We keep hearing the same thing from bedding workshops that sew their own duvets and quilts. They want a computerized single-needle quilting machine that follows any pattern over a whole duvet. They run it all day and pay for every repair, so wearing parts should be ordinary ones that their own fitter can change. One person should load it and run it. Think lint everywhere, white fabric that mustn't get oil on it, 6 bar air on the wall and a 220 V single-phase, 16 A socket, with about 3 kW installed.

The sewing field has to be 2.4 x 2.6 m, but it must also take duvets down to 2.0 x 2.1 m. The heaviest are 1,200 g per square metre, so 7.5 kg over the full field, and up to 75 mm thick lying loose. We want 3,000 stitches a minute, 2 to 7 mm long. Customers can give it 6.6 m of floor by 3.8 m, counting everything that moves, under ducts at 2.0 m. Many of them are on upper floors, so keep it under 900 kg.

We'd build about 200 a year and sell at around €16,000, so it can't cost us more than €9,500 to make. We're a general steel fabrication and machining shop. Two things to remember: our mill only travels 750 mm, and the paint oven takes nothing longer than about 3.5 m. Can you work out a layout and take it through to parts?

## Design

## What the duvet and the room demand

At 3,000 stitches a minute and 7 mm a stitch, needle and cloth must move past each other at 50 × 7 = 350 mm/s. I set both travels to 410 mm/s. Corners need quick acceleration, so whatever moves must be light. The hardest requirement is the lockstitch itself: the hook's beak must pass 0.1 mm from the needle anywhere across 2.4 m.

## What moves: quilt, head or bridge

| Layout | At the brief's limits | Result |
|---|---|---|
| Fixed head, frame moves both ways | At least 2.4 m of frame plus 2.4 m of travel: 4.8 m wide | Exceeds 3.8 m |
| Quilt still, bridge travels | Its two beam tubes alone weigh about 165 kg | 450 N gives them under 2.8 m/s² |
| Fixed bridge, frame moves lengthwise, head moves across | Frame and quilt about 90 kg | 450 N gives 5 m/s²; chosen |

The frame sweeps 5.95 m. Its side rails are only 5.0 m long, because the frame may overhang their front by 0.79 m. They still exceed the oven, so they are sprayed.

## Keeping hook and needle together

The head runs on the upper beam and the hook on the lower one, with the quilt between. A servo for each travel would need a fifth drive axis. Instead, one motor turns the upper pulley shaft, and a belt turns an identical lower one. Two steel-cord belts, a matched pair from one roll, pull the carriages. A clamp hub sets hook to needle.

The pulley shafts stay fixed, 595 mm apart. A roller on the linking belt's back tensions it, so the hook's long belt stays parallel to its guide.

Needle and hook rotate by separate servos kept in step by the controller. A mechanical link would need a splined shaft along each beam.

## Beams that a 750 mm mill can finish

The upper beam is 150 × 200 × 5 tube, 2,910 mm long. With the 18 kg head in the middle it bends 177 × 2,910³ / (48 × 210,000 × 20 × 10⁶) = 0.02 mm, even on hinged ends.

Each 2,640 mm guide rail needs a straight seat, longer than the mill's travel. I split it into four pads, each 658 mm long, milled after welding and straightening. The beam is moved along and clocked in for each one.

## Frame drive and clamping

Six wheels run on 16 mm round tracks. The near three guide; the far three have wide grooves that accept 2 mm of gauge error either way. One motor drives both frame belts through a 20 mm cross shaft. At peak force the unequal shaft lengths let one side lag by about 0.4 mm: 17.2 N m × 1,126 mm of extra shaft, at a 25.5 mm pulley radius.

| Axis | Needed | Available |
|---|---|---|
| Frame | 450 N for 5 m/s² | 2.4 N m × 5 / 0.0255 m × 0.95 = 450 N; peak 1,350 N |
| Head and hook, about 28 kg | 280 N for 10 m/s² | The same motor and reducer |
| Head lift | Under 177 N | 691 mm² × 0.6 MPa = 415 N |
| Hook shaft | 6,000 rpm | 3,000 rpm motor through 40:20 teeth; 0.6 N m |

Telescopic clamp bars open from 1,850 × 1,960 to 2,510 × 2,720 mm. Width is continuous; length goes in 95 mm steps. The 41 clips fitted are too few for the largest quilts, so 12 more, three a side, come in the box with their screws; their holes are drilled. The six for the telescopic tubes have 16 mm screws instead of 9.5 mm, to reach the wall under the 6 mm groove.

## A head that stitches fast and stays clean

A 20 mm crank gives the 40 mm needle stroke. The needle bar is hollow: a solid one would add 32 g, or 0.032 × 2,630 m/s² = 84 N at full speed. Crank, take-up and foot linkage sit in a covered housing fed by wicks, which keeps most oil away from the quilt. An air cylinder lifts the head 80 mm. The foot then stands 87 mm above the needle plate and about 11 mm over the clips. A pilot check holds it if air fails.

The take-up's eye swings 32 mm out of the housing, 50 times a second, where it could strike a finger. A screwed-on acetal cover encloses it, at least 2 mm clear of its swing. The cover's slots are 4 mm wide, too narrow for a fingertip. With the needle up, a threading wire goes straight through the cover and the eye, and the thread then slips down to its running place.

## Materials and processes at 200 a year

| Pieces | Material | Process and its demand |
|---|---|---|
| Beams, rails, legs, frame bars | S235 tube | Sawn, all but the legs drilled; access holes reach screws inside the rails |
| Columns, frame motor bracket | S235 | Laser-cut, folded; simple bends |
| Sheet covers | DC01 | Laser-cut, folded; track covers in 2.5 m halves |
| Guide pads | S235 | Milled on the welded beam |
| Clamp bars, telescopic tubes | 6063-T6 | Extruded lengths, sawn and drilled |
| Carriages, head and hook housings | 6061-T6 | Milled and bored; reachable in few set-ups |
| Pulley and cross shafts, wheels | C45 | Shafts turned or sawn from ground bar; wheels turned, their bearing seats ground |
| Main and hook shafts | 42CrMo4 | Turned, bearing seats ground |
| Bar bushes, connecting rod | Phosphor bronze | Turned or milled, reamed |
| Needle plate, knives | Tool steel O1 | Laser-cut, hardened |
| Take-up cover | Acetal | Milled from the solid; its deep pocket needs a long 8 mm cutter |

The cost limit decides against a cast bridge and cast housings: 200 sets would have to carry the patterns and still need boring. It also favours belts over long ballscrews.

## Parts the workshop's fitter can buy

Three servos are the same 750 W type. Wheels, idlers, rollers, main shaft and hook shaft all use 6001 bearings, 38 in all. The long belts are open and clamped at the carriages or frame, so they come off without removing a shaft. Guides, hook, needle, clips and controls are bought, except the interface board.

## Cables, hoses and lint

Leads run inside the beams, then through one cable carrier to the head and another to the hook. Loops before the head take up the lift. The 6001 and 6003 bearings are sealed, guide blocks wiped, and the cabinet fan filtered.

## Building and servicing it

1. Weld, straighten and mill the beams; align the bridge and ream its dowel holes.
2. Join beams and columns, then add side rails and end frames.
3. Fit drives and quilt frame.
4. Fit the head carriage and its bench-built head, then the hook carriage and its bench-built hook unit.
5. Fit stays, thread and tension belts, then wire.
6. Time the hook, close the covers and sew a trial.

The pedestal covers and hoods unscrew for access to the head's travel drive and the controls. After tensioning the linking belt, the hook must be set to the needle again.

## Check against the brief

| Target | Verdict |
|---|---|
| 2.4 × 2.6 m field | Met: exact travels; needle at least 40 mm from the clamp bars |
| Duvets from 2.0 × 2.1 m | Met: the clamp bars close to 1.85 × 1.96 m, leaving at least 70 mm a side for the clips |
| 7.5 kg quilt | Met on drive force: 90 kg with the frame × 5 m/s² = 450 N, of 1,350 N at peak |
| 75 mm loose thickness | Met for loading: 87 mm under the lifted foot; sewing through it to be tested |
| 3,000 stitches/min | To be tested: the beam's first mode is also near 50 Hz, so mid-field may need less speed; the upper beam needs a section both taller and deeper, to be worked out, to lift its vertical and its fore-and-aft mode clear of 50 Hz, at some weight; it can grow only downward and to the rear, where the cable carrier's trough must make room |
| 2 to 7 mm stitches | Met on travel speed: 350 of 410 mm/s; stitch quality at 7 mm to be tested, as the cloth moves while the needle is in it |
| 6.6 × 3.8 × 2.0 m | Met by the machine alone: 5.95 × 3.42 × 1.76 m; the fence must keep to the 0.65 m left lengthwise and to the line of the side rails, where its way past the touchscreen is still to be drawn |
| Under 900 kg | To be weighed; estimate 750 kg, without the larger beam, width ropes and fence, which have 150 kg between them |
| 220 V, 16 A, 3 kW | Met on installed power: 2,650 W of servos, leaving 350 W for controls. 3,000 / 220 = 13.6 A omits losses and power factor; the real current is to be measured, and the drives limited if it exceeds 16 A |
| 6 bar air | Met for the head lift: 415 N for 177 N; the thread trimmer's cut is to be tested |
| One person | Missed for width changes, which need someone at each end of the bar; two crossed wire ropes, like those of a drawing board's rule, must keep the bar parallel when one person pushes one end; loading alone is to be tried |
| Repairs by own fitter | Met for needles, long belts and wheel bearings; the crank's pressed bearings need a bench press, so a ready-pressed crank is sold as a spare; the bar bushes need pressing and reaming in line, so a ready-bushed head housing must be offered too; wear life in all-day running is to be tested |
| Clean fabric, lint | Not shown: the oiled bar bushes stand over the quilt without wipers, which must be added; then oil and lint are to be tested |
| €9,500 | Not costed: parts and shop hours must be priced before release; served by tube, folded sheet, belts, shared motors and no castings |

Other weak spots remain:

- The 0.1 mm hook gap must be checked across the full width; it may limit acceleration at corners. The two long belts' unequal stretch under 18 and 10 kg has to be worked out first, and wider belts fitted if it uses up the gap.
- Clamp bars clear the sewing table by 8 mm when straight, and I estimate 3 to 7 mm of sag. This needs a proper sum with the heaviest quilt, and stiffer bars if they could touch.
- The loading end has no guard or stop button, and the front cross bar passes the end stops with a 7 mm gap. These hazards must be resolved before sale. A fence round the frame's sweep needs sliding gates at the loading end that stay locked until every axis stands still. The loading end also needs a stop button, whose place and cable have to be worked out with the gates, since the loader stands outside them when the frame moves.

The model below doesn't have the fence, stop button, larger beam, width ropes and bar wipers yet, and they hold up its release.

design.py (build123d, millimetres) builds the pieces and their assembly, and ends with product, the parts list, where each made piece names the folder of its shop programs. Its other words: bodies: what moves as one, the first standing still; joins: how the copies of a body hold; joints: a tree, each at 0 in the pose drawn; stops: copies that meet at the end of a range; loops: pins that close a linkage; couples: gears, screws, belts and cables; followers: pushed along until they touch; springs: their two ends; cables: drawn only; order: each copy with the way it comes from, and how far; show: about six seconds of the product at work; slings: cloth or cord fast to two bodies; yearly: how many are made in a year; spec: the ratings, loads, sizes and flows of such a product; drives: what moves each axis; tools: tool points with their payload; tolerances: datums, sizes and fits that matter, by piece. Part 1 of 7:

FILE: design.py
"""Computerized single-needle quilting machine: fixed bridge, moving quilt frame, sewing field 2.4 x 2.6 m."""
import math
from collections import defaultdict
from contextlib import contextmanager

from build123d import *


X, Y, Z = Vector(1, 0, 0), Vector(0, 1, 0), Vector(0, 0, 1)
ORIGIN = [(0, 0, 0)]
NEAR, FAR = SIDES = (-1, 1)  # the operator stands at the near end of the bridge

# Stock and standards
T_BLADE, T_COVER, T_PANEL, T_LIGHT, T_BRACKET, T_PLATE, T_HEAVY = 1.21, 1.52, 1.9, 3.04, 4.76, 7.94, 12.7
BEND_R = {T_BLADE: 2.5, T_COVER: 2, T_PANEL: 2, T_LIGHT: 4, T_BRACKET: 6, T_PLATE: 10}
LONG_BEND_R = 4.5  # of the covers over two metres long
PITCH = {3: 0.5, 4: 0.7, 5: 0.8, 6: 1, 8: 1.25, 10: 1.5, 12: 1.75, 16: 2}
CLEAR = {3: 3.4, 4: 4.5, 5: 5.5, 6: 6.6, 8: 9, 10: 11, 12: 13.5}
COUNTERBORE = {3: 6.5, 5: 10, 6: 11}
RIVET_NUT = {4: (6, 9, 11), 6: (9, 12, 16), 8: (11, 14, 19)}  # hole, countersunk head, length
COVER_SLOT = 2  # the long covers' holes are slots, so much longer than wide
TAPPING_PILOT = 3.3  # for 4.2 tapping screws
WELD_GAP, LEAD_IN, VENT_D = 0.1, 0.5, 10
WAY_TINY, WAY_SMALL, WAY_MEDIUM, WAY_LARGE, WAY_D = 9, 28, 40, 50, 80  # holes for grommets
BUSH_PRESS, PRESS, SLIP, SEAT = 0.04, 0.03, 0.02, 0.01  # on the diameter: bush and post in their bores, hub on its shaft, bearing seat
BUFFER_D, BUFFER_L = 30, 20  # a pair gives 7 at most, at full speed and peak force

# Side rails, about the middle of the tube
HALF_SPAN = 1455
RAIL_L, RAIL_W, RAIL_H, RAIL_WALL, RAIL_R, RAIL_Z = 5000, 60, 120, 5, 8, 750
RAIL_X, RAIL_IN = HALF_SPAN - RAIL_W / 2, HALF_SPAN - RAIL_W
RAIL_BOTTOM, RAIL_TOP = RAIL_Z - RAIL_H / 2, RAIL_Z + RAIL_H / 2
RAIL_SCREW_Y, RAIL_SCREW_Z, ACCESS_D, PAIR = (-140, -50, -15, 85), 785, 20, 21
TRACK_D, TRACK_L, TRACK_X, TRACK_SCREWS = 16, 4890, 1412, range(-2400, 2401, 600)
TRACK_HOLE = 8  # takes up the difference in pitch between rail and track
STOP_Y, STOP_W, STOP_Z = 2470, 50, (698, 875)
GUARD_L, GUARD_W, GUARD_H, GUARD_FOOT, GUARD_SCREW_X, GUARD_SCREWS = RAIL_L / 2, 56, 81, 22, 15, (-1150, -385, 385, 1150)
PEAK_Y, PEAK_W, PEAK_H, PEAK_X, PEAK_SCREW, PEAK_WAY = 2180, 150, 91, 1400, (36, 45), (17, 95)  # the pointed bracket of the rear limit switch
SENSOR_Z, SENSOR_GAP, HOME_Y = 925, 2, (-140, -110)
SENSOR_LEAD_X = 24  # the far switches' leads run between the column's web and the linking belt

# End frames and stays
LEG_Y, LEG_W, LEG_D, LEG_WALL, TUBE_R, FLOOR_GAP = 2100, 60, 100, 3, 6, 90
LEG_L = RAIL_BOTTOM - T_PLATE - FLOOR_GAP
LEG_PLATE_L, LEG_SCREW = 160, (14, 66)
TIE_W, TIE_H, TIE_Z = 60, 120, 285
STAY_Y, STAY_Z, STAY_W, STAY_WALL, STAY_R, STAY_SCREW = (-340, 265), 727, 40, 2, 4, 37  # the stays pass between the two runs of the frame belts
STAY_L = 2 * (RAIL_IN - T_BRACKET)
FOOT_H, FOOT_STUD, FOOT_D = 35, 70, 90

# Pedestals: x runs outward from the inner face
PED_Y0, PED_Y1, PED_W, PED_TOP = -174, 114, 131, 1205
PED_Y, PED_MID = (PED_Y0 + PED_Y1) / 2, 65
BASE_W, BASE_L, BASE_FOOT = 136, 500, 225
SKIN_X, SKIN_TOP, SKIN_RETURN = 133.5, 1164, 104
SKIN_FRONT_SCREWS, SKIN_REAR_SCREWS = ((35, 1125), (94, 1125)), ((116, 140), (116, 620), (116, 1125))
HOOD_X0, HOOD_X1, HOOD_Y1, HOOD_Z0, HOOD_TOP = -54, 143, 310, 1165, 1305
HOOD_SCREW_Z, HOOD_FRONT_SCREWS, HOOD_SIDE_SCREWS, HOOD_BAR_Y, HOOD_BAR_H = 1178, (30, 110), (-5, 136), (-170, 160), 25
SWITCH_X, STOP_BUTTON_Z, ISOLATOR_Z, SWITCH_WINDOW, SWITCH_SCREWS = 62, 805, 735, (700, 836), (688, 848)
FAN_Z, FAN_SCREW, CONTACTS_DEPTH = 190, 35.75, 45  # the fan blows in below the servo drives
COLUMN_EARTH_Z, SWITCH_EARTH_Z, RAIL_EARTH, COVER_EARTH = 660, 772, (30, 708), (-55, 740)
RISER_AT = (105, 75)  # where the cables rise
AIR_Z, AIR_SCREWS = 935, (65, 88)
DUMP_Z, DUMP_WAY = 1010, (36, 1070)  # the valve that vents the air at a stop
STATION_Z, STATION_STOP_Y, STATION_RESET_Y = 770, -25, -85  # the operator's stop and reset buttons
KEYPAD_Y, KEYPAD_Z, KEYPAD_W, KEYPAD_H, KEYPAD_SCREW = 40, 1050, 106, 188, (45, 86)
TOWER_AT, TOWER_SCREW = (-15, 20), 17

# Beams and guides
BEAM_D, BEAM_WALL, BEAM_R, BEAM_Y = 150, 5, 10, -35
UPPER_H, UPPER_Z, LOWER_H, LOWER_Z = 200, 1100, 250, 480
BEAM_FRONT, BEAM_REAR = BEAM_Y - BEAM_D / 2, BEAM_Y + BEAM_D / 2
BEAM_SCREW_Y, BEAM_SCREW_EDGE = 50, 45
PAD_W, PAD_T, GUIDE_X = 30, 10, 10
GUIDE_W, PAD_LEDGE = 20, 3  # each rail's seat and datum ledge are milled on the welded, straightened beam
BUFFER_POST, BUFFER_POST_AXIS, BUFFER_POST_SCREW = (20, 55), 40, 9.5
GUIDE_L, GUIDE_SCREWS, GUIDE_H, BLOCK_SCREW = 2640, range(-1290, 1291, 60), 30, (18, 16)  # profile rail size 20
PAD_PITCH, PAD_GAP = GUIDE_L // 4, 2  # a seat is four pads, one for each set-up on the mill
PADS_X = range((PAD_PITCH - GUIDE_L) // 2, GUIDE_L // 2, PAD_PITCH)
HEAD_GUIDES, HOOK_GUIDES = (1175, 1050), (580, 390)
GUIDE_Y = BEAM_FRONT - PAD_T
NAME_X, NAME_Z, NAME_W, NAME_H, NAME_SCREW = -62, 1118, 515, 78, 248
HOME_AT, HOME_WAY_X, LIMIT_X, LIMIT_Y, SWITCH_HOLES = (-1167, 1113), -1201, 1250, -74.5, (0, 10)
CANOPY_SCREWS, CANOPY_SCREW_Z = (-1300, -650, 0, 650, 1300), 1180
RIB_SCREWS = (-15, (-20, 10))
RIB_H, RIB_FOOT, RIB_LEG, RIB_FLANGE = 18, (-70, 28), (32, 48), (-30, -8)
TROUGH_X, TROUGH_Z, TROUGH_Y1 = (-1450, 60), 1152, 116
GROMMET_AT, GLAND_AT, COIL_AT, COIL_R, PLUG_AT = (-1365, 455), (-1420, 435), (-1485, -195, 345), 58, (-1598, -215, 305)
HEAD_WAY, HOOK_WAY_X, MOTOR_WAY_X, LIMIT_WAY_Y, LIMIT_LEAD = (160, 1120), 210, -950, -20, (70, 835)

# Belt drives: HTD 5M, 25 wide, 32 mm for each turn of the motor
BELT_PITCH, BELT_W, BELT_BACK, BELT_LAND = 5, 25, 1.17, 0.57
DRIVE_TEETH, IDLER_TEETH, GEAR_RATIO = 32, 40, 5
DRIVE_R, IDLER_R = (teeth * BELT_PITCH / (2 * math.pi) for teeth in (DRIVE_TEETH, IDLER_TEETH))
SHAFT_D, KEY_W, KEY_L, KEY_DEPTH, KEY_OFFSET, HUB_SCREW = 20, 6, 25, 3.5, 8, 21  # DIN 6885
AXLE_D, WHEEL_BORE, BEARING_W, SLEEVE_D, SLEEVE_BORE, SHORT_SLEEVE, LONG_SLEEVE = 12, 28, 8, 17, 12.1, 14, 24  # bearings 6001
SLEEVE_FOOT, AXLE_SHORT = (30, 6), 5  # an axle's shoulder ends short of its seat, so that it clamps bearings and sleeve
CLAMP_L, CLAMP_W, CLAMP_T, CLAMP_SCREW = 80, 44, 8, (28, 17)
JACK_W, JACK_H, JACK_L, JACK_AXIS, JACK_REACH = 20, 16, 12, 6.5, 6
REDUCER_L, REDUCER_PILOT, REDUCER_SCREW = 100, 60, 35 / math.sqrt(2)  # M6 on a circle of 70
MOTOR_SCREW, HOOK_MOTOR_SCREW = 45 / math.sqrt(2), 35 / math.sqrt(2)  # 80 and 60 mm servo flanges

# Head and hook travel, inside the pedestals
X_SHAFTS, X_BELT_Y, LINK_BELT_Y, AXIS_HEIGHT = (1250, 655), -120, -72, 45
X_SHOULDERS, X_JOURNAL, X_BEARING, X_TAIL = (-144, -40), 17, (35, 10), 40  # bearings 6003
STAND_W, STAND_T, STAND_TOP, STAND_SCREW = 64, 16, 28, 22
X_REDUCER_Y, REDUCER_STAND_W, REDUCER_STAND_T = 45, 90, 12
POST_W, POST_TOP, POST_SCREW = 50, 18, 15
POST_Y = X_BELT_Y + BEARING_W + SHORT_SLEEVE + STAND_T / 2

# Tensioner of the linking belt: a roller on the back of its outer run; x from the column, heights from the roller's axis
TENSION_X, TENSION_TRAVEL, TENSION_RISE = 89, (80, 101), 58  # as set; tightest and slackest; above the lower shaft
TENSION_Y, TENSION_Z = LINK_BELT_Y + BEARING_W + SHORT_SLEEVE + T_HEAVY, X_SHAFTS[1] + TENSION_RISE
TENSION_SLIDE, TENSION_EDGE, TENSION_SCREWS = (-65, 44), 18, (-52, -22)
TENSION_JACK_X, TENSION_JACK_Z, TENSION_JACK_L = TENSION_TRAVEL[1] - TENSION_EDGE, 35, 40
TENSION_BRACKET_TOP, WASHER = 53, (8.4, 16, 1.6)  # ISO 7089 M8

# Frame travel
FRAME_FIELD, FRAME_OVERRUN, TRIP, FLAG_L = (-740, 1860), 30, 3, 30  # past the field a limit switch trips, then the buffers are met
FRAME_RANGE = (FRAME_FIELD[0] - FRAME_OVERRUN, FRAME_FIELD[1] + FRAME_OVERRUN)
FLAG_Y = {NEAR: PEAK_Y - FRAME_FIELD[1] - TRIP - FLAG_L / 2, FAR: HOME_Y[0] - FRAME_FIELD[0] + TRIP + FLAG_L / 2}
FRAME_TOP, BAR_H, BAR_WALL = 880, 50, 3
BAR_Z = FRAME_TOP - BAR_H / 2
Y_BELT_X = RAIL_IN - T_HEAVY - SHORT_SLEEVE - BEARING_W
LUG_H = 60  # deeper than the cross bars, since the front one sags on its overhang and passes over the idlers
BELT_PAD_Z = FRAME_TOP - BAR_H - LUG_H
Y_BELT_Z = BELT_PAD_Z - T_BRACKET - BELT_BACK - IDLER_R
Y_IDLERS, IDLER_BOLT, IDLER_PLATE = (-1580, 1480), 50, (-30, 75, 74)
Y_SHAFT_Y, Y_SHAFT_Z, Y_SHAFT_L, ROLLER_D, ROLLER_W = 125, 590, 2860, 60, 30
ROLLER_DY, ROLLER_Z = DRIVE_R + BELT_BACK + ROLLER_D / 2, Y_BELT_Z - IDLER_R - BELT_BACK - ROLLER_D / 2
DRIVE_PLATE_SCREW, UNIT_SCREW = 50, 45  # flanged bearing units UCFL204
Y_MOTOR_X, Y_MOTOR_Z, Y_MOTOR_BELT_X, Y_BRACKET_SCREWS = -600, 440, -563, ((62, 88), (400, 570))
MOTOR_BELT_TAKE_UP, HOOK_BELT_TAKE_UP = 8, 3  # travel of the slots that tension the short belts

# Quilt frame
SIDE_X, SIDE_W, SIDE_Y = 1365, 30, (-2450, 725)
CROSS_Y, CROSS_L, CROSS_SCREW = (-2425, 700), 2 * SIDE_X + SIDE_W, 11
MID_X, MID_W, MID_Y, WIDENING = 640, 40, (-2520, 750), 660
FRONT_SADDLE, REAR_SADDLE, SADDLE_PLAY = (80, 0.5), (40, 5), 0.5  # length, and play fore and aft: the front one guides, the rear one floats
WIDTH_STOP_X = MID_X + MID_W / 2 + WIDENING + 5
WHEEL_W, WHEEL_RIM, MIDDLE_WHEEL_Y, AXLE_BUSH_D = 20, 65, -600, 24
WHEEL_R = BAR_Z - RAIL_TOP - TRACK_D
WHEEL_REACH = STOP_Y - T_PLATE / 2 - BUFFER_L - WHEEL_RIM / 2
WHEELS_Y = (-WHEEL_REACH - FRAME_RANGE[0], MIDDLE_WHEEL_Y, WHEEL_REACH - FRAME_RANGE[1])
LUG_Y, LUG_L, BELT_CLAMP_Y, BUMPER_X = -740, 36, -675, -1255
ALU_W, ALU_H, ALU_R, ALU_Y = 60, 30, 1, (-2190, 20)
CLAMP_TOP, ALU_Z = FRAME_TOP - BAR_H + ALU_H, FRAME_TOP - BAR_H + ALU_H / 2
ALU_X = {NEAR: -SIDE_X + (SIDE_W + ALU_W) / 2, FAR: MID_X - (MID_W + ALU_W) / 2}
ALU_ENDS, ALU_REAR_END, ALU_SCREWS_Y = (ALU_X[NEAR] + ALU_W / 2, ALU_X[FAR] - ALU_W / 2), 770, (-2000, -1200, -400, 425)
SLIDER_W, SLIDER_H, SLIDER_L, SLIDER_GROOVE = 53, 23, 1300, (7, 6)  # telescopic tubes in the front and rear clamp bars: the opening is 1850 to 2510 wide
LENGTH_STEP, LENGTH_STEPS = 95, range(-2, 8)  # seats of the rear clamp bar: the opening is 1960 to 2720 long
CLIP_PITCH, CLIP_GRIP = 190, 14
CLIPS_X, CLIPS_Y = range(-1170, 541, CLIP_PITCH), range(-2060, -159, CLIP_PITCH)
SPARE_CLIPS = range(CLIP_PITCH, 4 * CLIP_PITCH, CLIP_PITCH)  # holes for the further clips of a larger quilt
CORNER_SCREWS = ((-12, -12), (-12, 45), (48, -12), (75, -12))
ANGLE_FOOT, ANGLE_LEG, ANGLE_H, ANGLE_SCREWS, SETTING_SCREWS = 50, 70, 26, (22, 42), (30, 30 + LENGTH_STEP)
SLIDER_ENDS = {-1: MID_X - MID_W / 2, 1: ALU_ENDS[1]}
WIDTH_BAR_NUTS = [ALU_Y[0] - SLIDER_W / 2 - d for d in ANGLE_SCREWS]
QUILT_CELLS, QUILT_LOFT, QUILT_SEAM, QUILT_HEM, QUILT_SLOPE = (6, 4), 56, 2, 5, 50

# Carriages, about the back of the plate at the top guide
HEAD_FIELD, HEAD_OVERRUN, CARRIAGE_X, CARRIAGE_Y = 2400, 15, -985, GUIDE_Y - GUIDE_H
HEAD_RANGE = (GUIDE_X - CARRIAGE_X - HEAD_FIELD / 2, GUIDE_X - CARRIAGE_X + HEAD_FIELD / 2)
PLATE_W, PLATE_T, BLOCK_X, HEAD_PLATE_Z, HOOK_PLATE_Z = 220, 12, 65, (-210, 50), (-220, 234)
GUIDE_BUFFER_X = (HEAD_FIELD + PLATE_W) / 2 + HEAD_OVERRUN + BUFFER_L
BUFFER_POST_X = GUIDE_BUFFER_X + BUFFER_POST[0] / 2
ANCHOR_W, ANCHOR_H, ANCHOR_SCREW = 55, 20, 15
ANCHOR_TOP = X_SHAFTS[0] - HEAD_GUIDES[0] - DRIVE_R - BELT_BACK
LIFT, LIFT_RAIL_L, LIFT_RAIL_Z, LIFT_RAIL_SCREWS, LIFT_H, SLIDER_SCREW = 80, 180, -115, range(-80, 81, 40), 16, (10, 12.5)
LEDGE_X, LEDGE_D, LEDGE_Z, LEDGE_SCREWS = (14, 110), 66, -25, (30, 65, 100)
STOP_BLOCK_X, STOP_BLOCK_W, STOP_BLOCK_D, STOP_BLOCK_SCREW, STOP_SCREW_Y = 30, 50, 45, 16, -LIFT_H - 1.5 * PLATE_T
MAST_X, MAST_Y, MAST_W, MAST_D, MAST_WALL, MAST_R, MAST_TOP, ARM_END = 60, -52, 80, 40, 3, 5, 270, 268
MAST_Z0, MAST_WAY_Z, ARM_WAY_X, MAST_VENT = LEDGE_Z + PLATE_T, 60, 73, (-7, 24)
CYLINDER_AT, CYLINDER_SCREW, VALVE_X, VALVE_SCREW = (60, -104, 9), 16.25, 106, (-10, 22)
CYLINDER_STROKE = LIFT + 5  # the head lands on its stop screw before the piston bottoms
CYLINDER_L = CYLINDER_STROKE + 44
CYLINDER_PORTS, CYLINDER_REEDS = (8, CYLINDER_L - 8), (26, CYLINDER_L - 26)
THREAD_POST, THREAD_POST_W, THREAD_POST_L, SPOOL_AT, SPOOL_PIN = (47, 113), 20, 305, (50, 55), (10, 100)
THREAD_EYES, EYELET_D, SPOOL_DISC = (58, 170), 4.5, (72, 4)
CHAIN_W, CHAIN_H, CHAIN_PITCH, CHAIN_WALL, CHAIN_PIN, CHAIN_SCREW = 50, 30, 36, 1.5, 5, (14, 12)
CHAIN_Y, CHAIN_R, CHAIN_BEND_X, CHAIN_FIXED_X, CHAIN_END = 83, 125, -1207, 0, 20
HOOK_CHAIN_Y, HOOK_CHAIN_R, HOOK_CHAIN_FIXED_X = -30, 55, 100
HOOK_WAY, CHAIN_BRACKET_SCREWS, TRAY_SCREWS, OIL_AT, HOOK_VALVE_AT = (83, 150), ((10, 40), 155), ((-70, -20), 172), (50, -75), (-70, 45)

# Sewing head, about the point where the needle's line meets the main shaft; drawn lifted, needle up
NEEDLE_DX, NEEDLE_Y, SHAFT_Z = -60, -240, 1092
NEEDLE_X = CARRIAGE_X + NEEDLE_DX
HEAD_FRONT, HEAD_BACK, HEAD_TOP, NOSE_BOTTOM, ARM_BOTTOM, HEAD_R = -35, 50, 57, -100, -40, 5
HEAD_FACE, CHAMBER_END, NOSE_END, HEAD_END, ARM_HOUSING_END, MOTOR_FACE = -12, 52, 60, 90, 150, 220
HEAD_WALL, CHAMBER_BOTTOM, CHAMBER_R = 6, -90, 8.5
HEAD_BEARINGS, HEAD_SCREW, HEAD_DOWELS, HEAD_MOUNTS = (55, 132), 18, (42, -30), ((74, 100), (-28, 42))
BRACKET_DOWELS = (-28, 28)  # they centre the motor on the main shaft
LIFT_PLATE_X, LIFT_PLATE_Z, SLIDERS_Z = (-25, 145), (-42, 54), (30, -16)
BRACKET_W, BRACKET_FLOOR, MOTOR_PILOT, COUPLING_AT, COUPLING_KEYS = 80, 8, 70, 160, (168, 202)
RECESS_X, RECESS_Z, RECESS_W, RECESS_L, RECESS_DEPTH = 168, 28, 10, 30, 6
MAIN_SHAFT_END, COLLAR_D, FLAT = 180, 16, 1
CRANK_R, CRANK_AT, CRANK_T, ROD_L, ROD_T, CRANK_PIN, WRIST_D, PIVOT_D = 20, 23, 10, 60, 8, 8, 6, 5
WEIGHT_R, WEIGHT_EDGE, WEIGHT_T, WEIGHT_BORE, CRANK_HUB = 28, -7, 18, 29, 13  # balances the pin and a third of what reciprocates
ROLLER_CUP, CUP_BOSS, PIN_HEAD, END_PLAY = 12, 8.2, (12, 2), 0.1  # needle bearings HK0808 on the crank pin
TAKE_UP_X = CRANK_AT - END_PLAY - ROD_T
ROD_X = TAKE_UP_X - END_PLAY - ROD_T
BAR_D, BAR_PLAY, BUSH_D, BUSH_L, BLOCK_D, BLOCK_BACK = 8, 0.04, 12, 32, 14, 11
NEEDLE_BAR_Z, NEEDLE_BAR_BORE, NEEDLE_L, NEEDLE_SEAT, NEEDLE_EYE = (-124, 85), 5, 44, 10, 5  # needle system 135x17
CLAMP_EYE = (-3, 0, -NEEDLE_SEAT - 1.5)
TAKE_UP_PIVOT, TAKE_UP_ARM, TAKE_UP_LINK, TAKE_UP_EYE, TAKE_UP_SLOT = (20, 42), 30, 42, (52, 34), (14, 24.5, -24, -8)
ECCENTRIC_AT, ECCENTRIC_HUB, ECCENTRIC_D, ECCENTRIC_BEARING, THROW = 34, 8, 20, (32, 7), 1.5  # bearing 6804
CUP_SEAT, ECCENTRIC_SEAT = ROLLER_CUP - PRESS, ECCENTRIC_BEARING[0] - 2 * SEAT
ROCKER_Z, ROCKER_L, ROCKER_PIN, FOOT_LINK, PRESSER_X, PRESSER_Z = -48, 34, 16, 22, 35, (-166, -62)
ROCKER_WAY = Y.rotate(Axis.X, -4.5)  # it swings evenly about the level
ROCKER_PIVOT, ROCKER_MIDDLE = (Z * ROCKER_Z + ROCKER_WAY * length for length in (ROCKER_L, ROCKER_PIN))
FOOT_HOP, FOOT_YIELD, LINK_BOSS, PIVOT_L, TAKE_UP_POST, ECCENTRIC_COLLAR = (-5.8, 0.2), 8, 5.5, 5, (10, 49), 23
PRESSER_WRIST, WRIST_END = ROCKER_Z - FOOT_LINK, CHAMBER_END - PRESSER_X - 0.5
FORK_W, FORK_H, FORK_T, FORK_SLOT, FORK_SCREW = 38, (-16, FOOT_YIELD), 4.5, 18, 13  # the presser guide, about the wrist pin
CUP_D, CUP_H, CUP_SOLE, CUP_HOLE, CUP_RIM, CUP_WALL = 32, 14, 13, 7, 5, 2  # at its lowest the sole is 1 above the needle plate
FACE_GUIDES, NOSE_GUIDE, GUIDE_EYE = ((31, -40), (7, -40)), (7, -95), 9  # thread guides
WICK_PAD = ((27, 49), (-18, 12), (HEAD_TOP - HEAD_WALL - 10, HEAD_TOP - HEAD_WALL))
TENSIONER_AT, THREAD_SENSOR_AT, RETAINER_AT = (74, 0), (74, 38), (1, -66)
TAKE_UP_COVER, COVER_WALL, COVER_EARS = ((2, 35), (-73, -6.5), (-26, 66)), 3, ((-4, 20), (41, 20))
THREADING_AT, THREADING_SLOT, THREAD_LEGS = (-61, 30.5), 4, (9, 27.7)  # the take-up's eye at needle up, and where the thread's two legs leave the cover
COOLER_AT, OILER_AT, OILER_D, HEAD_EARTH = (54, HEAD_FRONT, -94), (38, 0, HEAD_TOP), 6, (190, 28, BRACKET_W / 2)

# Hook unit, about the point where the needle's line meets the hook shaft
HOOK_Z, HOOK_X, HOOK_Y, HOOK_HEIGHT = 797, (-12, 90), (-35, 78), (-33, 22)
HOOK_ROOM, HOOK_ROOM_END, HOOK_BEARINGS, HOOK_NOSE, HOOK_SHAFT_X, SEAL_D = 44, 30, (38, 82), 8, (19, 127), 22
KNIFE_FLOOR, KNIFE_ROOM, KNIFE_STROKE, KNIFE_SCREWS, TRIMMER_SCREWS = 18.5, 15, 20, (-5, (30, 40)), ((36, 48), 6)
OIL_PORT, TRAY_D, TRAY_H, HOOK_PRELOAD, HOOK_EARTH = (8, -12), 120, 16, 0.8, (95, 50)
BEAK_LEAD = 55  # degrees at needle up: turning backward at twice the needle's speed, the beak meets it 2.3 above its lowest point
HOOK_MOUNTS, FINGER_SCREWS, END_PLATE_SCREWS = ((5, 70), (-24, 0)), ((34, 56), 6), ((-24, 24), (-22, 12))
NEEDLE_PLATE, NEEDLE_PLATE_SCREW, TABLE_X, TABLE_Y, TABLE_SCREWS, RAMP, RELIEF = (-15, 29, 36), (22, 28.5), (-45, 135), (-62, 98), ((44, 66), (-26, 45)), 14, 6
HOOK_TEETH, HOOK_BELT_W, HOOK_BELT_X, HOOK_MOTOR_DROP, END_PLATE_T, HOOK_PILOT = (20, 40), 15, 117, 98.7, 8, 50

# Touchscreen: 15 inch, VESA 100
SCREEN_W, SCREEN_H, SCREEN_T, SCREEN_TILT, VESA, DISPLAY = 350, 275, 45, 27, 50, (304, 228)
TILT_RANGE, TILT_STOP, TILT_STOP_R = (-5, 30), 32, 28  # a stop screw in a curved slot
FRICTION_WASHER, DISC_SPRING = (40, 2), (25, 1, 1.25)  # they hold 6 N m, against 1.6 of the screen's weight
SCREEN_PIVOT, SCREEN_OFFSET, SCREEN_STANDOFF, SCREEN_ARM_SCREWS = (-1582, -302, 818), -56, 30, ((40, 85), (-18, 18))
SCREEN_ARM_H, SCREEN_NOTCH = 60, 120

# Control panels in the near pedestal: across, and height above the floor
PANEL_W, PANEL_POST, PANEL_POST_A = 240, 12, 105
POWER_PANEL, CONTROL_PANEL, PANEL_EDGE = (105, 435), (700, 1055), 12
DRIVES_A, DRIVES_B, DRIVE_SIZE, DRIVE_SOCKET = (-81, -27, 27, 81), 330, (220, 150, 95), 8
DRIVE_TABS, DRIVE_ROWS = (-54, 54), {"power": 82, "encoder": 62, "signal": 42}
DIN_B, DIN_SCREW, BREAKER_A, FILTER_A, CONTACTOR_A, TERMINALS_A = 165, 92, -66, -22, 25, 68
SUPPLY_AT, SUPPLY_SIZE, CONTROLLER_AT, CONTROLLER_SIZE, RELAY_AT, RELAY_SIZE = (0, 770), (159, 97, 30), (-30, 890), (150, 70, 35), (90, 890), (23, 100, 90)
BOARD_AT, BOARD_W, BOARD_H, BOARD_T, BOARD_SCREW, BOARD_POST, TAB = (0, 1000), 130, 84, 1.6, (60, 37), 8, 6
UPPER_PLUGS, LOWER_PLUGS, PLUG_ROW = range(-45, 46, 15), {"supply": -42, "bus": -14, "fan": 4, "head": 24, "hook": 44}, 36


# ---------------------------------------------------------------- features

def pm(value, about=0):
    return (about - value, about + value)


def grid(xs, ys, zs):
    """Every combination of the given coordinates; each is a number or several."""
    each = lambda v: (v,) if isinstance(v, (int, float)) else v
    return [Vector(x, y, z) for x in each(xs) for y in each(ys) for z in each(zs)]


def toward(point, way, across=None):
    """The place at a point whose z points along way."""
    return Plane(origin=point, x_dir=across, z_dir=way).location


def bosses(d, length, way, points, mode=Mode.ADD):
    with Locations(*[toward(p, way) for p in points]):
        Cylinder(d / 2, length, align=(Align.CENTER, Align.CENTER, Align.MIN), mode=mode)


def holes(d, depth, way, points):
    bosses(d, depth, way, points, Mode.SUBTRACT)


def blind_taps(m, depth, way, points):
    """Tapped holes, drilled three pitches deeper than their thread."""
    holes(m, depth, way, points)
    holes(round(m - PITCH[m] + 0.01, 1), depth + 3 * PITCH[m], way, points)


def counterbores(m, sunk, depth, way, points):
    holes(CLEAR[m], depth, way, points)
    holes(COUNTERBORE[m], sunk, way, points)


def countersinks(m, depth, points):
    with Locations(*points):
        CounterSinkHole(CLEAR[m] / 2, 1.12 * m, depth, 90)


def rivet_nut_holes(m, wall, way, points):
    """For threads in walls that are thinner than their screw."""
    with Locations(*[toward(p, -way) for p in points]):
        CounterSinkHole(RIVET_NUT[m][0] / 2, RIVET_NUT[m][1] / 2, wall, 90)


def lead_in(d, way, points):
    with Locations(*[toward(p, way) for p in points]):
        Cone(d / 2 + LEAD_IN, d / 2, LEAD_IN, align=(Align.CENTER, Align.CENTER, Align.MIN), mode=Mode.SUBTRACT)


def oblong(us, vs, r=0):
    """A rectangle between two pairs of coordinates."""
    with BuildSketch() as face:
        with Locations((sum(us) / 2, sum(vs) / 2)):
            Rectangle(abs(us[1] - us[0]), abs(vs[1] - vs[0]))
        if r:
            fillet(face.vertices(), r)
    return face.sketch


def prism(sketch, way, ends, mode=Mode.ADD):
    """Extrudes a sketch between two coordinates. It is drawn in (y, z) for X, in (x, z) for Y, in (x, y) for Z."""
    plane = Plane.YZ if way == X else Plane.XZ if way == Y else Plane.XY
    extrude(Pos(way * min(ends)) * (plane * sketch), abs(ends[1] - ends[0]), way, mode=mode)


def block(xs, ys, zs, r=0, way=Z, mode=Mode.ADD):
    """A block whose edges along way are rounded."""
    us, vs, ends = (ys, zs, xs) if way == X else (xs, zs, ys) if way == Y else (xs, ys, zs)
    prism(oblong(us, vs, r), way, ends, mode)


def pocket(xs, ys, zs, r=0, way=Z):
    block(xs, ys, zs, r, way, Mode.SUBTRACT)


def outline(points, r=0):
    with BuildSketch() as face:
        with BuildLine():
            Polyline(*points, close=True)
        make_face()
        if r:
            fillet(face.vertices(), r)
    return face.sketch


def slots(width, travel, angle, points):
    with BuildSketch() as face:
        with Locations(*points):
            SlotCenterToCenter(travel, width, rotation=angle)
    return face.sketch


def tube_section(w, h, wall, r):
    with BuildSketch() as face:
        RectangleRounded(w, h, r)
        add(oblong(pm(w / 2 - wall), pm(h / 2 - wall), max(r - wall, 0)), mode=Mode.SUBTRACT)
    return face.sketch


def folded(points, t, hand=1, r=None):
    """Section of a bent sheet. The points follow one face; the metal lies to their left (hand 1) or right (-1)."""
    face, r = [Vector(p) for p in points], r or BEND_R[t]
    ways = [(b - a).normalized() for a, b in zip(face, face[1:])]
    sides = [Z.cross(w) * hand for w in ways]
    back = [p + (a + b) * (t / (1 + a.dot(b))) for p, a, b in zip(face, sides[:1] + sides, sides + sides[-1:])]
    with BuildSketch() as section:
        add(outline(face + back[::-1]))
        for k in range(1, len(face) - 1):
            inside, outside = (back, face) if ways[k].dot(sides[k - 1]) > 0 else (face, back)
            fillet(section.vertices().sort_by_distance(inside[k])[0], r)
            fillet(section.vertices().sort_by_distance(outside[k])[0], r + t)
    return section.sketch


def turned(points, mode=Mode.ADD):
    """Revolves a profile of (diameter, z) about Z."""
    revolve(Plane.XZ * outline([(d / 2, z) for d, z in points]), Axis.Z, mode=mode)


def stepped(start, *steps, bore=0):
    """Profile of a shaft from its steps (diameter, end), with a lead-in at both ends."""
    points, z = [], start
    for d, end in steps:
        points, z = points + [(d, z), (d, end)], end
    first, last = steps[0][0], steps[-1][0]
    return [(bore, start), (first - 2 * LEAD_IN, start), (first, start + LEAD_IN), *points[1:-1], (last, z - LEAD_IN), (last - 2 * LEAD_IN, z), (bore, z)]


def hexagon(flats, ends, mode=Mode.ADD):
    with BuildSketch() as face:
        RegularPolygon(flats / 2, 6, major_radius=False)
    prism(face.sketch, Z, ends, mode)


def lever_outline(eyes, waist, blend=4):
    """Bosses (x, y, radius) joined one to the next by a shank."""
    with BuildSketch() as face:
        for (x0, y0, _), (x1, y1, _) in zip(eyes, eyes[1:]):
            with Locations(((x0 + x1) / 2, (y0 + y1) / 2)):
                Rectangle(math.hypot(x1 - x0, y1 - y0), waist, rotation=math.degrees(math.atan2(y1 - y0, x1 - x0)))
        for x, y, r in eyes:
            with Locations((x, y)):
                Circle(r)
        fillet([v for e in face.edges().filter_by(GeomType.LINE) for v in e.vertices()], blend)
    return face.sketch


# ---------------------------------------------------------------- side rails, end frames and stays

def side_rail(side):
    out, outer, inner = X * side, side * RAIL_W / 2, -side * RAIL_W / 2
    belt, track = Y_BELT_Z - RAIL_Z, side * (TRACK_X - RAIL_X)
    bolted = (*pm(STOP_Y), Y_IDLERS[0] + IDLER_BOLT, Y_IDLERS[1] - IDLER_BOLT)
    with BuildPart() as rail:
        prism(tube_section(RAIL_W, RAIL_H, RAIL_WALL, RAIL_R), Y, pm(RAIL_L / 2))
        # the screws sit inside the tube, and are reached through plugged holes in the other wall
        holes(ACCESS_D, RAIL_WALL, -out, grid(outer, bolted, pm(PAIR, belt)))
        holes(CLEAR[8], RAIL_WALL, out, grid(inner, bolted, pm(PAIR, belt)))
        holes(ACCESS_D, RAIL_WALL, out, grid(inner, RAIL_SCREW_Y, RAIL_SCREW_Z - RAIL_Z))
        holes(CLEAR[8], RAIL_WALL, -out, grid(outer, RAIL_SCREW_Y, RAIL_SCREW_Z - RAIL_Z))
        rivet_nut_holes(8, RAIL_WALL, out, grid(inner, pm(DRIVE_PLATE_SCREW, Y_SHAFT_Y), belt))
        rivet_nut_holes(8, RAIL_WALL, out, [p for y in STAY_Y for p in grid(inner, pm(STAY_SCREW, y), STAY_Z - RAIL_Z)])
        rivet_nut_holes(8, RAIL_WALL, Z, [p for y in pm(LEG_Y) for p in grid(pm(LEG_SCREW[0]), pm(LEG_SCREW[1], y), -RAIL_H / 2)])
        holes(14, RAIL_WALL, Z, grid(track, TRACK_SCREWS, -RAIL_H / 2))
        holes(TRACK_HOLE, RAIL_WALL, -Z, grid(track, TRACK_SCREWS, RAIL_H / 2))
        holes(4, RAIL_WALL, -Z, grid(outer - side * GUARD_SCREW_X, [mid + y for mid in pm(GUARD_L / 2) for y in GUARD_SCREWS], RAIL_H / 2))
        if side == NEAR:
            holes(5, RAIL_WALL, -out, [(outer, RAIL_EARTH[0], RAIL_EARTH[1] - RAIL_Z)])
    return rail.part


def make_near_side_rail():
    return side_rail(NEAR)


def make_far_side_rail():
    return side_rail(FAR)


def end_cap(w, h, wall, r, vent=0):
    """Welded into a tube's end, and dressed flush."""
    with BuildPart() as cap:
        block(pm(w / 2 - wall - WELD_GAP), pm(h / 2 - wall - WELD_GAP), (0, T_LIGHT), r - wall)
        if vent:
            holes(vent, T_LIGHT, Z, ORIGIN)
    return cap.part


def make_rail_end_cap():
    return end_cap(RAIL_W, RAIL_H, RAIL_WALL, RAIL_R)


def make_track():
    with BuildPart() as track:
        bosses(TRACK_D, TRACK_L, Y, [(0, -TRACK_L / 2, 0)])
        blind_taps(6, 9, Z, grid(0, TRACK_SCREWS, -TRACK_D / 2))
    return track.part


def track_cover(switch=False):
    """Shields the wheels, and keeps the frame from lifting off its tracks."""
    with BuildPart() as cover:
        prism(folded([(GUARD_W, GUARD_H), (0, GUARD_H), (0, 0), (GUARD_FOOT, 0)], T_COVER, r=LONG_BEND_R), Y, pm(GUARD_L / 2 - WELD_GAP))
        prism(slots(CLEAR[4], COVER_SLOT, 90, grid(GUARD_SCREW_X, GUARD_SCREWS, 0)), Z, (0, T_COVER), Mode.SUBTRACT)
        holes(9, T_COVER, -Z, grid(GUARD_SCREW_X, GUARD_SCREWS, GUARD_H))
        if switch:
            holes(TAPPING_PILOT, T_COVER, -Z, grid(HALF_SPAN - PEAK_X - PEAK_SCREW[0], pm(PEAK_SCREW[1], PEAK_Y - GUARD_L / 2), GUARD_H))
            holes(WAY_TINY, T_COVER, -Z, [(PEAK_WAY[0], PEAK_Y - PEAK_WAY[1] - GUARD_L / 2, GUARD_H)])
            holes(WAY_TINY, T_COVER, X, [(0, LIMIT_LEAD[0] - GUARD_L / 2, LIMIT_LEAD[1] - RAIL_TOP)])
    return cover.part


def make_track_cover():
    return track_cover()


def make_switch_track_cover():
    return track_cover(switch=True)


def make_limit_bracket():
    with BuildPart() as bracket:
        prism(folded([(-PEAK_SCREW[0] - 10, 0), (0, 0), (0, 12)], T_PANEL), Y, pm(PEAK_W / 2))
        prism(outline([(-PEAK_W / 2, 12), (PEAK_W / 2, 12), (-PEAK_W / 2 + 34, PEAK_H), (-PEAK_W / 2 + 14, PEAK_H)]), X, (-T_PANEL, 0))
        holes(12.5, T_PANEL, -X, [(0, 0, SENSOR_Z - RAIL_TOP - GUARD_H)])
        holes(CLEAR[4], T_PANEL, Z, grid(-PEAK_SCREW[0], pm(PEAK_SCREW[1]), 0))
    return bracket.part


def make_end_stop():
    with BuildPart() as stop:
        block(pm(STOP_W / 2), [z - Y_BELT_Z for z in STOP_Z], (0, T_PLATE), 5)
        holes(8, T_PLATE, Z, grid(0, pm(PAIR), 0))
    return stop.part


def make_buffer_plate():
    """Welded on the end stop, it holds the buffer over the track at the height of the axles"""
    with BuildPart() as plate:
        block(pm(TRACK_X - RAIL_IN), pm(BUFFER_D / 2), pm(T_PLATE / 2))
        holes(8, T_PLATE, Z, [(0, 0, -T_PLATE / 2)])
    return plate.part


def make_jack_block():
    with BuildPart() as jack:
        block((0, JACK_L), pm(JACK_W / 2), (0, JACK_H))
        holes(6, JACK_L, X, [(0, 0, JACK_AXIS)])
    return jack.part


def make_idler_plate():
    with BuildPart() as plate:
        block(IDLER_PLATE[:2], pm(IDLER_PLATE[2] / 2), (0, T_HEAVY), 6)
        prism(slots(CLEAR[8], 20, 0, grid(IDLER_BOLT, pm(PAIR), 0)), Z, (0, T_HEAVY), Mode.SUBTRACT)
        holes(10, T_HEAVY, Z, ORIGIN)
    return plate.part


def make_leg():
    with BuildPart() as leg:
        prism(tube_section(LEG_W, LEG_D, LEG_WALL, TUBE_R), Z, (0, LEG_L))
    return leg.part


def make_leg_top_plate():
    with BuildPart() as plate:
        block(pm(LEG_W / 2), pm(LEG_PLATE_L / 2), (0, T_PLATE), 6)
        holes(CLEAR[8], T_PLATE, Z, grid(pm(LEG_SCREW[0]), pm(LEG_SCREW[1]), 0))
    return plate.part


def make_leg_foot_plate():
    with BuildPart() as plate:
        block(pm(LEG_W / 2 - LEG_WALL - WELD_GAP), pm(LEG_D / 2 - LEG_WALL - WELD_GAP), (0, T_HEAVY), TUBE_R - LEG_WALL)
        holes(16, T_HEAVY, Z, ORIGIN)
    return plate.part


def make_tie():
    with BuildPart() as tie:
        prism(tube_section(TIE_W, TIE_H, LEG_WALL, TUBE_R), X, pm(RAIL_IN))
        holes(5.5, LEG_WALL, Z, [(0, 0, -TIE_H / 2)])  # weld vent
    return tie.part


def make_stay():
    with BuildPart() as stay:
        prism(tube_section(STAY_W, STAY_W, STAY_WALL, STAY_R), X, pm(STAY_L / 2))
    return stay.part


def make_stay_flange():
    with BuildPart() as flange:
        block(pm(STAY_SCREW + 13), pm(STAY_W / 2), (0, T_BRACKET), 4)
        holes(CLEAR[8], T_BRACKET, Z, grid((-STAY_SCREW, 0, STAY_SCREW), 0, 0))  # the middle one vents the tube
    return flange.part


# ---------------------------------------------------------------- pedestals

def beam_screws(x, y, z, height):
    return grid(x, pm(BEAM_SCREW_Y, y), pm(height / 2 - BEAM_SCREW_EDGE, z))


def beam_dowels(x, y, z, height):
    return grid(x, y, pm(height / 2 - BEAM_SCREW_EDGE, z))


def panel_posts(heights, z=0):
    return grid(pm(PANEL_POST_A), (heights[0] + PANEL_EDGE, heights[1] - PANEL_EDGE), z)


def column(side):
    """A channel that opens outward. Both beams and the side rail are screwed to its web."""
    out = X * side
    with BuildPart() as channel:
        prism(folded([(side * PED_W, PED_Y1), (0, PED_Y1), (0, PED_Y0), (side * PED_W, PED_Y0)], T_PLATE, side), Z, (FLOOR_GAP, PED_TOP))
        for z, height in ((UPPER_Z, UPPER_H), (LOWER_Z, LOWER_H)):
            holes(CLEAR[12], T_PLATE, out, beam_screws(0, BEAM_Y, z, height))
            holes(8, T_PLATE, out, beam_dowels(0, BEAM_Y, z, height))
            holes(WAY_D, T_PLATE, out, [(0, BEAM_Y, z)])
        holes(8, T_PLATE, out, grid(0, RAIL_SCREW_Y, RAIL_SCREW_Z))
        pocket((0, side * T_PLATE), (X_BELT_Y - 17, POST_Y + 12), (X_SHAFTS[1] - AXIS_HEIGHT, RAIL_BOTTOM - 3), 4, X)  # the hook's belt
        holes(8, T_PLATE, Y, [(side * x, PED_Y0, z) for x, z in SKIN_FRONT_SCREWS])
        holes(5, T_PLATE, Y, [(side * x, PED_Y0, HOOD_SCREW_Z) for x in HOOD_FRONT_SCREWS])
        holes(5, T_PLATE, -Y, [(side * x, PED_Y1, z) for x, z in SKIN_REAR_SCREWS] + grid(side * SWITCH_X, PED_Y1, SWITCH_SCREWS))
        pocket(pm(26, side * SWITCH_X), (PED_Y1 - T_PLATE, PED_Y1), SWITCH_WINDOW, 5, Y)
        if side == NEAR:
            holes(5, T_PLATE, out, [(0, PED_Y - p.X, p.Y) for p in panel_posts(POWER_PANEL) + panel_posts(CONTROL_PANEL)])
            holes(6, T_PLATE, Y, [(-x, PED_Y0, SCREEN_PIVOT[2] + z) for x in SCREEN_ARM_SCREWS[0] for z in SCREEN_ARM_SCREWS[1]])
            holes(5, T_PLATE, -Y, [(-x, PED_Y1, AIR_Z) for x in AIR_SCREWS] + [(-SWITCH_X, PED_Y1, COLUMN_EARTH_Z)])
            holes(12, T_PLATE, -Y, [(-SWITCH_X, PED_Y1, UPPER_Z)])  # M12 x 1, for the air branch
            holes(4, T_PLATE, -Y, grid(VALVE_SCREW[0] - SWITCH_X, PED_Y1, pm(VALVE_SCREW[1], DUMP_Z)))
            holes(WAY_TINY, T_PLATE, -Y, [(-DUMP_WAY[0], PED_Y1, DUMP_WAY[1])])
            holes(ACCESS_D, T_PLATE, out, [(0, *LIMIT_LEAD), (0, *RAIL_EARTH)])
            holes(72, T_PLATE, -Y, [(-SWITCH_X, PED_Y1, FAN_Z)])
            holes(4, T_PLATE, -Y, grid(pm(FAN_SCREW, -SWITCH_X), PED_Y1, pm(FAN_SCREW, FAN_Z)))
        else:
            holes(12, T_PLATE, out, grid(0, HOME_Y, SENSOR_Z))  # M12 x 1, for the proximity switches
    return channel.part


def make_near_column():
    return column(NEAR)


def make_far_column():
    return column(FAR)


def make_base_plate():
    with BuildPart() as plate:
        block(pm(BASE_W / 2), pm(BASE_L / 2), (-T_HEAVY, 0), 25)
        holes(16, T_HEAVY, -Z, grid(0, pm(BASE_FOOT), 0))
    return plate.part


def shelf(side):
    """Welded across the column, under a pulley shaft."""
    y0, y1, mid, zs = PED_Y0 + T_PLATE + WELD_GAP, PED_Y1 - T_PLATE - WELD_GAP, side * PED_MID, (-T_PLATE, 0)
    corners = [(T_PLATE, y0 + 12), (T_PLATE + 12, y0), (PED_W, y0), (PED_W, y1), (T_PLATE + 12, y1), (T_PLATE, y1 - 12)]
    with BuildPart() as plate:
        prism(outline([(side * x, y) for x, y in corners]), Z, zs)
        pocket((side * 25, side * (PED_W - 8)), (X_REDUCER_Y + 8, y1 - 8), zs, 8)  # cables and cooling air
        if side == FAR:
            pocket(pm(34, mid), pm(17, LINK_BELT_Y), zs, 5)
            stands = (X_SHOULDERS[0] - STAND_T / 2, X_SHOULDERS[1] + STAND_T / 2, X_REDUCER_Y - REDUCER_STAND_T / 2)
            holes(CLEAR[6], T_PLATE, -Z, grid(pm(STAND_SCREW, mid), stands, 0))
        else:
            prism(slots(CLEAR[6], 2 * JACK_REACH, 0, grid(pm(POST_SCREW, mid), POST_Y, 0)), Z, zs, Mode.SUBTRACT)
    return plate.part


def make_idler_shelf():
    return shelf(NEAR)


def make_drive_shelf():
    return shelf(FAR)


def make_hood_bar():
    half = (HOOD_X1 - PED_W) / 2
    with BuildPart() as bar:
        block(pm(half), HOOD_BAR_Y, pm(HOOD_BAR_H / 2))
        holes(5, 2 * half, X, grid(-half, HOOD_SIDE_SCREWS, 0))
    return bar.part

def pedestal_cover(side):
    inside = [(8, PED_Y0), (SKIN_X, PED_Y0), (SKIN_X, PED_Y1), (SKIN_RETURN, PED_Y1)]
    with BuildPart() as cover:
        prism(folded([(side * x, y) for x, y in inside], T_COVER, -side), Z, (FLOOR_GAP + 1, SKIN_TOP))
        holes(CLEAR[8], T_COVER, -Y, [(side * x, PED_Y0, z) for x, z in SKIN_FRONT_SCREWS])
        holes(CLEAR[5], T_COVER, Y, [(side * x, PED_Y1, z) for x, z in SKIN_REAR_SCREWS])
        if side == NEAR:
            pocket((-SCREEN_NOTCH, 0), (PED_Y0 - T_COVER, PED_Y0), pm(SCREEN_ARM_H / 2 + 2, SCREEN_PIVOT[2]), 3, Y)  # it slides off past the screen arm
            holes(TAPPING_PILOT, T_COVER, -X, grid(-SKIN_X, pm(KEYPAD_SCREW[0], KEYPAD_Y), pm(KEYPAD_SCREW[1], KEYPAD_Z)))
            holes(60, T_COVER, -X, [(-SKIN_X, KEYPAD_Y, KEYPAD_Z)])
            holes(22.3, T_COVER, -X, grid(-SKIN_X, (STATION_STOP_Y, STATION_RESET_Y), STATION_Z))  # IEC 60947-5-1
            for y in (STATION_STOP_Y, STATION_RESET_Y):
                pocket((-SKIN_X - T_COVER, -SKIN_X), pm(1.6, y), (STATION_Z, STATION_Z + 13))
    return cover.part


def make_near_pedestal_cover():
    return pedestal_cover(NEAR)


def make_far_pedestal_cover():
    return pedestal_cover(FAR)


def hood(side):
    """A folded box over the top of the pedestal. Its overhang is open below, and lets the warm air out."""
    top, corner, rear = HOOD_TOP - T_COVER, BEND_R[T_COVER], HOOD_Y1 - T_COVER
    outer, inner, skirt = side * HOOD_X1, side * (HOOD_X0 - corner), (HOOD_Z0, HOOD_TOP - T_COVER - corner)
    with BuildPart() as box:
        prism(folded([(PED_Y0, HOOD_Z0), (PED_Y0, top), (rear, top), (rear, HOOD_Z0)], T_COVER), X, (side * HOOD_X0, outer - side * corner))
        prism(folded([(0, top), (outer, top), (outer, HOOD_Z0)], T_COVER, side), Y, (PED_Y0 + corner, rear - corner))
        prism(folded([(0, top), (inner, top), (inner, HOOD_Z0)], T_COVER, -side), Y, (TROUGH_Y1 + 4, rear - corner))
        for ys in ((PED_Y0 - T_COVER, PED_Y0), (rear, HOOD_Y1)):  # the skirts close the corners
            block((0, outer + side * T_COVER), ys, skirt)
        block((outer, outer + side * T_COVER), (PED_Y0 + 0.2, rear - 0.2), skirt)
        holes(CLEAR[5], T_COVER, -Y, [(side * x, PED_Y0, HOOD_SCREW_Z) for x in HOOD_FRONT_SCREWS])
        holes(CLEAR[5], T_COVER, X * side, grid(outer, HOOD_SIDE_SCREWS, HOOD_SCREW_Z))
        if side == NEAR:
            pocket((-HOOD_X0, -5), (CHAIN_Y - CHAIN_W / 2 - 5, TROUGH_Y1 + 4), (top, HOOD_TOP))  # the carrier's loop runs in here
            holes(WAY_TINY, T_COVER, Z, [(-TOWER_AT[0], TOWER_AT[1], top)])
            holes(CLEAR[4], T_COVER, Z, grid(pm(TOWER_SCREW, -TOWER_AT[0]), TOWER_AT[1], top))
        else:
            pocket((HOOD_X0, HOOD_X0 + 2), (TROUGH_Y1, TROUGH_Y1 + 4), (top, HOOD_TOP))  # bend relief
    return box.part


def make_near_hood():
    return hood(NEAR)


def make_far_hood():
    return hood(FAR)


def switch_panel(heights):
    with BuildPart() as panel:
        block(pm(36), (0, T_PANEL), (SWITCH_SCREWS[0] - 10, SWITCH_SCREWS[1] + 10), 4, Y)
        holes(22.3, T_PANEL, Y, grid(0, 0, heights))  # IEC 60947-5-1
        pocket(pm(1.6), (0, T_PANEL), (STOP_BUTTON_Z, STOP_BUTTON_Z + 13))
        holes(CLEAR[5], T_PANEL, Y, grid(0, 0, SWITCH_SCREWS))
        if ISOLATOR_Z in heights:
            holes(CLEAR[4], T_PANEL, Y, [(0, 0, SWITCH_EARTH_Z)])
    return panel.part


def make_near_switch_panel():
    return switch_panel((ISOLATOR_Z, STOP_BUTTON_Z))


def make_far_switch_panel():
    return switch_panel((STOP_BUTTON_Z,))


def make_keypad_plate():
    with BuildPart() as plate:
        block(pm(KEYPAD_W / 2), pm(KEYPAD_H / 2), (0, T_PANEL), 3)
        holes(CLEAR[4], T_PANEL, Z, grid(pm(KEYPAD_SCREW[0]), pm(KEYPAD_SCREW[1]), 0))
        holes(20, T_PANEL, Z, ORIGIN)
    return plate.part


# ---------------------------------------------------------------- beams

def make_upper_beam():
    front, rear, top = -BEAM_D / 2, BEAM_D / 2, UPPER_H / 2
    with BuildPart() as beam:
        prism(tube_section(BEAM_D, UPPER_H, BEAM_WALL, BEAM_R), X, pm(HALF_SPAN))
        holes(3, BEAM_WALL, Y, grid(pm(NAME_SCREW, NAME_X), front, NAME_Z - UPPER_Z))
        holes(5, BEAM_WALL, Y, grid(pm(BUFFER_POST_X, GUIDE_X), front, pm(BUFFER_POST_SCREW, HEAD_GUIDES[0] - UPPER_Z)))
        holes(3, BEAM_WALL, Y, [(HOME_AT[0] - d, front, HOME_AT[1] - UPPER_Z) for d in SWITCH_HOLES])
        holes(WAY_TINY, BEAM_WALL, Y, [(HOME_WAY_X, front, HOME_AT[1] - UPPER_Z)])
        holes(3, BEAM_WALL, -Z, grid(pm(LIMIT_X, GUIDE_X), [LIMIT_Y - BEAM_Y + d for d in SWITCH_HOLES], top))
        holes(WAY_TINY, BEAM_WALL, -Z, grid(pm(LIMIT_X, GUIDE_X), LIMIT_WAY_Y - BEAM_Y, top))
        holes(5, BEAM_WALL, -Y, grid(CANOPY_SCREWS, rear, CANOPY_SCREW_Z - UPPER_Z))
        holes(WAY_LARGE, BEAM_WALL, -Y, [(HEAD_WAY[0], rear, HEAD_WAY[1] - UPPER_Z)])
    return beam.part


def make_lower_beam():
    front, rear, top = -BEAM_D / 2, BEAM_D / 2, LOWER_H / 2
    with BuildPart() as beam:
        prism(tube_section(BEAM_D, LOWER_H, BEAM_WALL, BEAM_R), X, pm(HALF_SPAN))
        holes(WAY_LARGE, BEAM_WALL, Y, [(GROMMET_AT[0], front, GROMMET_AT[1] - LOWER_Z)])
        holes(16, BEAM_WALL, Y, [(GLAND_AT[0], front, GLAND_AT[1] - LOWER_Z)])  # M16 x 1.5
        holes(5, BEAM_WALL, Y, grid(pm(BUFFER_POST_X, GUIDE_X), front, pm(BUFFER_POST_SCREW, HOOK_GUIDES[0] - LOWER_Z)))
        rivet_nut_holes(8, BEAM_WALL, -Y, [(Y_MOTOR_X + x, rear, z - LOWER_Z) for x in Y_BRACKET_SCREWS[0] for z in Y_BRACKET_SCREWS[1]])
        holes(WAY_LARGE, BEAM_WALL, -Y, [(MOTOR_WAY_X, rear, 0)])
        holes(4, BEAM_WALL, -Z, grid(HOOK_CHAIN_FIXED_X + CHAIN_SCREW[0], pm(CHAIN_SCREW[1], HOOK_CHAIN_Y - BEAM_Y), top))
        holes(WAY_LARGE, BEAM_WALL, -Z, [(HOOK_WAY_X, HOOK_CHAIN_Y - BEAM_Y, top)])
    return beam.part


def beam_end_plate(height):
    inset = BEAM_WALL + WELD_GAP
    with BuildPart() as plate:
        block((0, T_HEAVY), pm(BEAM_D / 2 - inset), pm(height / 2 - inset), BEAM_R - BEAM_WALL, X)
        holes(12, T_HEAVY, X, beam_screws(0, 0, 0, height))
        holes(8, T_HEAVY, X, beam_dowels(0, 0, 0, height))
        holes(WAY_D + 6, T_HEAVY, X, ORIGIN)  # clears the column's grommet
    return plate.part


def make_upper_end_plate():
    return beam_end_plate(UPPER_H)


def make_lower_end_plate():
    return beam_end_plate(LOWER_H)


def make_guide_pad():
    ends = pm((PAD_PITCH - PAD_GAP) / 2)
    with BuildPart() as pad:
        block(ends, pm(PAD_W / 2), (-PAD_T, 0))
        block(ends, (-PAD_W / 2, -GUIDE_W / 2), (0, PAD_LEDGE))
        holes(5, PAD_T, -Z, grid([x - PADS_X[0] for x in GUIDE_SCREWS if x - PADS_X[0] < ends[1]], 0, 0))
    return pad.part


def make_buffer_post():
    """Holds a buffer in line with the edge of a carriage."""
    length, height = BUFFER_POST
    with BuildPart() as post:
        block(pm(length / 2), pm(BUFFER_D / 2), (0, height))
        holes(5.8, height, Z, grid(0, pm(BUFFER_POST_SCREW), 0))
        holes(8, length, X, [(-length / 2, 0, BUFFER_POST_AXIS)])
    return post.part


RIBS_AT = grid(CANOPY_SCREWS[::2], 0, UPPER_Z + UPPER_H / 2)


def rib_screws(y, base=0):
    return [at + p - Z * base for at in RIBS_AT for p in grid(RIB_SCREWS[0], y, RIB_SCREWS[1])]


def make_beam_cover():
    top = HOOD_TOP - T_COVER - HOOD_Z0
    with BuildPart() as cover:
        prism(folded([(PED_Y0, 0), (PED_Y0, top), (BEAM_REAR, top), (BEAM_REAR, 0)], T_COVER, r=LONG_BEND_R), X, pm(HALF_SPAN + HOOD_X0 - 1))
        prism(slots(CLEAR[5], COVER_SLOT, 0, grid(CANOPY_SCREWS, CANOPY_SCREW_Z - HOOD_Z0, 0)), Y, (BEAM_REAR, BEAM_REAR + T_COVER), Mode.SUBTRACT)
        holes(CLEAR[4], T_COVER, -Y, rib_screws(PED_Y0, HOOD_Z0))
    return cover.part


def make_cover_rib():
    """Stands on the beam, reaches over the belt, and holds the front of the beam cover."""
    top, (front, rear) = HOOD_TOP - T_COVER - UPPER_Z - UPPER_H / 2, RIB_FOOT
    leg, heel, under = PED_Y0 + RIB_LEG[0], RIB_LEG[1], top - RIB_H
    with BuildPart() as rib:
        prism(folded([(RIB_FLANGE[0], PED_Y0), (0, PED_Y0), (0, leg)], T_LIGHT), Z, (heel, top - LONG_BEND_R))
        block(RIB_FLANGE, (PED_Y0, PED_Y0 + T_LIGHT), (RIB_SCREWS[1][0] - 8, heel))
        prism(outline([(front, 0), (rear, 0), (rear, top), (leg, top), (leg, under), (front - RIB_H, under), (front, under - RIB_H)]), X, (-T_LIGHT, 0))
        holes(4, T_LIGHT, Y, grid(RIB_SCREWS[0], PED_Y0, RIB_SCREWS[1]))
    return rib.part


def make_carrier_trough():
    wall = BEAM_REAR + 2 * T_COVER
    with BuildPart() as trough:
        prism(folded([(TROUGH_Y1, 18), (TROUGH_Y1, 0), (wall, 0), (wall, 42)], T_COVER), X, TROUGH_X)
        holes(CLEAR[5], T_COVER, -Y, grid(CANOPY_SCREWS[:3], wall, CANOPY_SCREW_Z - TROUGH_Z))
        holes(CLEAR[4], T_COVER, -Z, grid(CHAIN_FIXED_X + CHAIN_SCREW[0], pm(CHAIN_SCREW[1], CHAIN_Y), 0))
    return trough.part


def make_name_plate():
    with BuildPart() as plate:
        block(pm(NAME_W / 2), pm(NAME_H / 2), (0, T_COVER), 2)
        holes(CLEAR[3], T_COVER, Z, grid(pm(NAME_SCREW), 0, 0))
    return plate.part
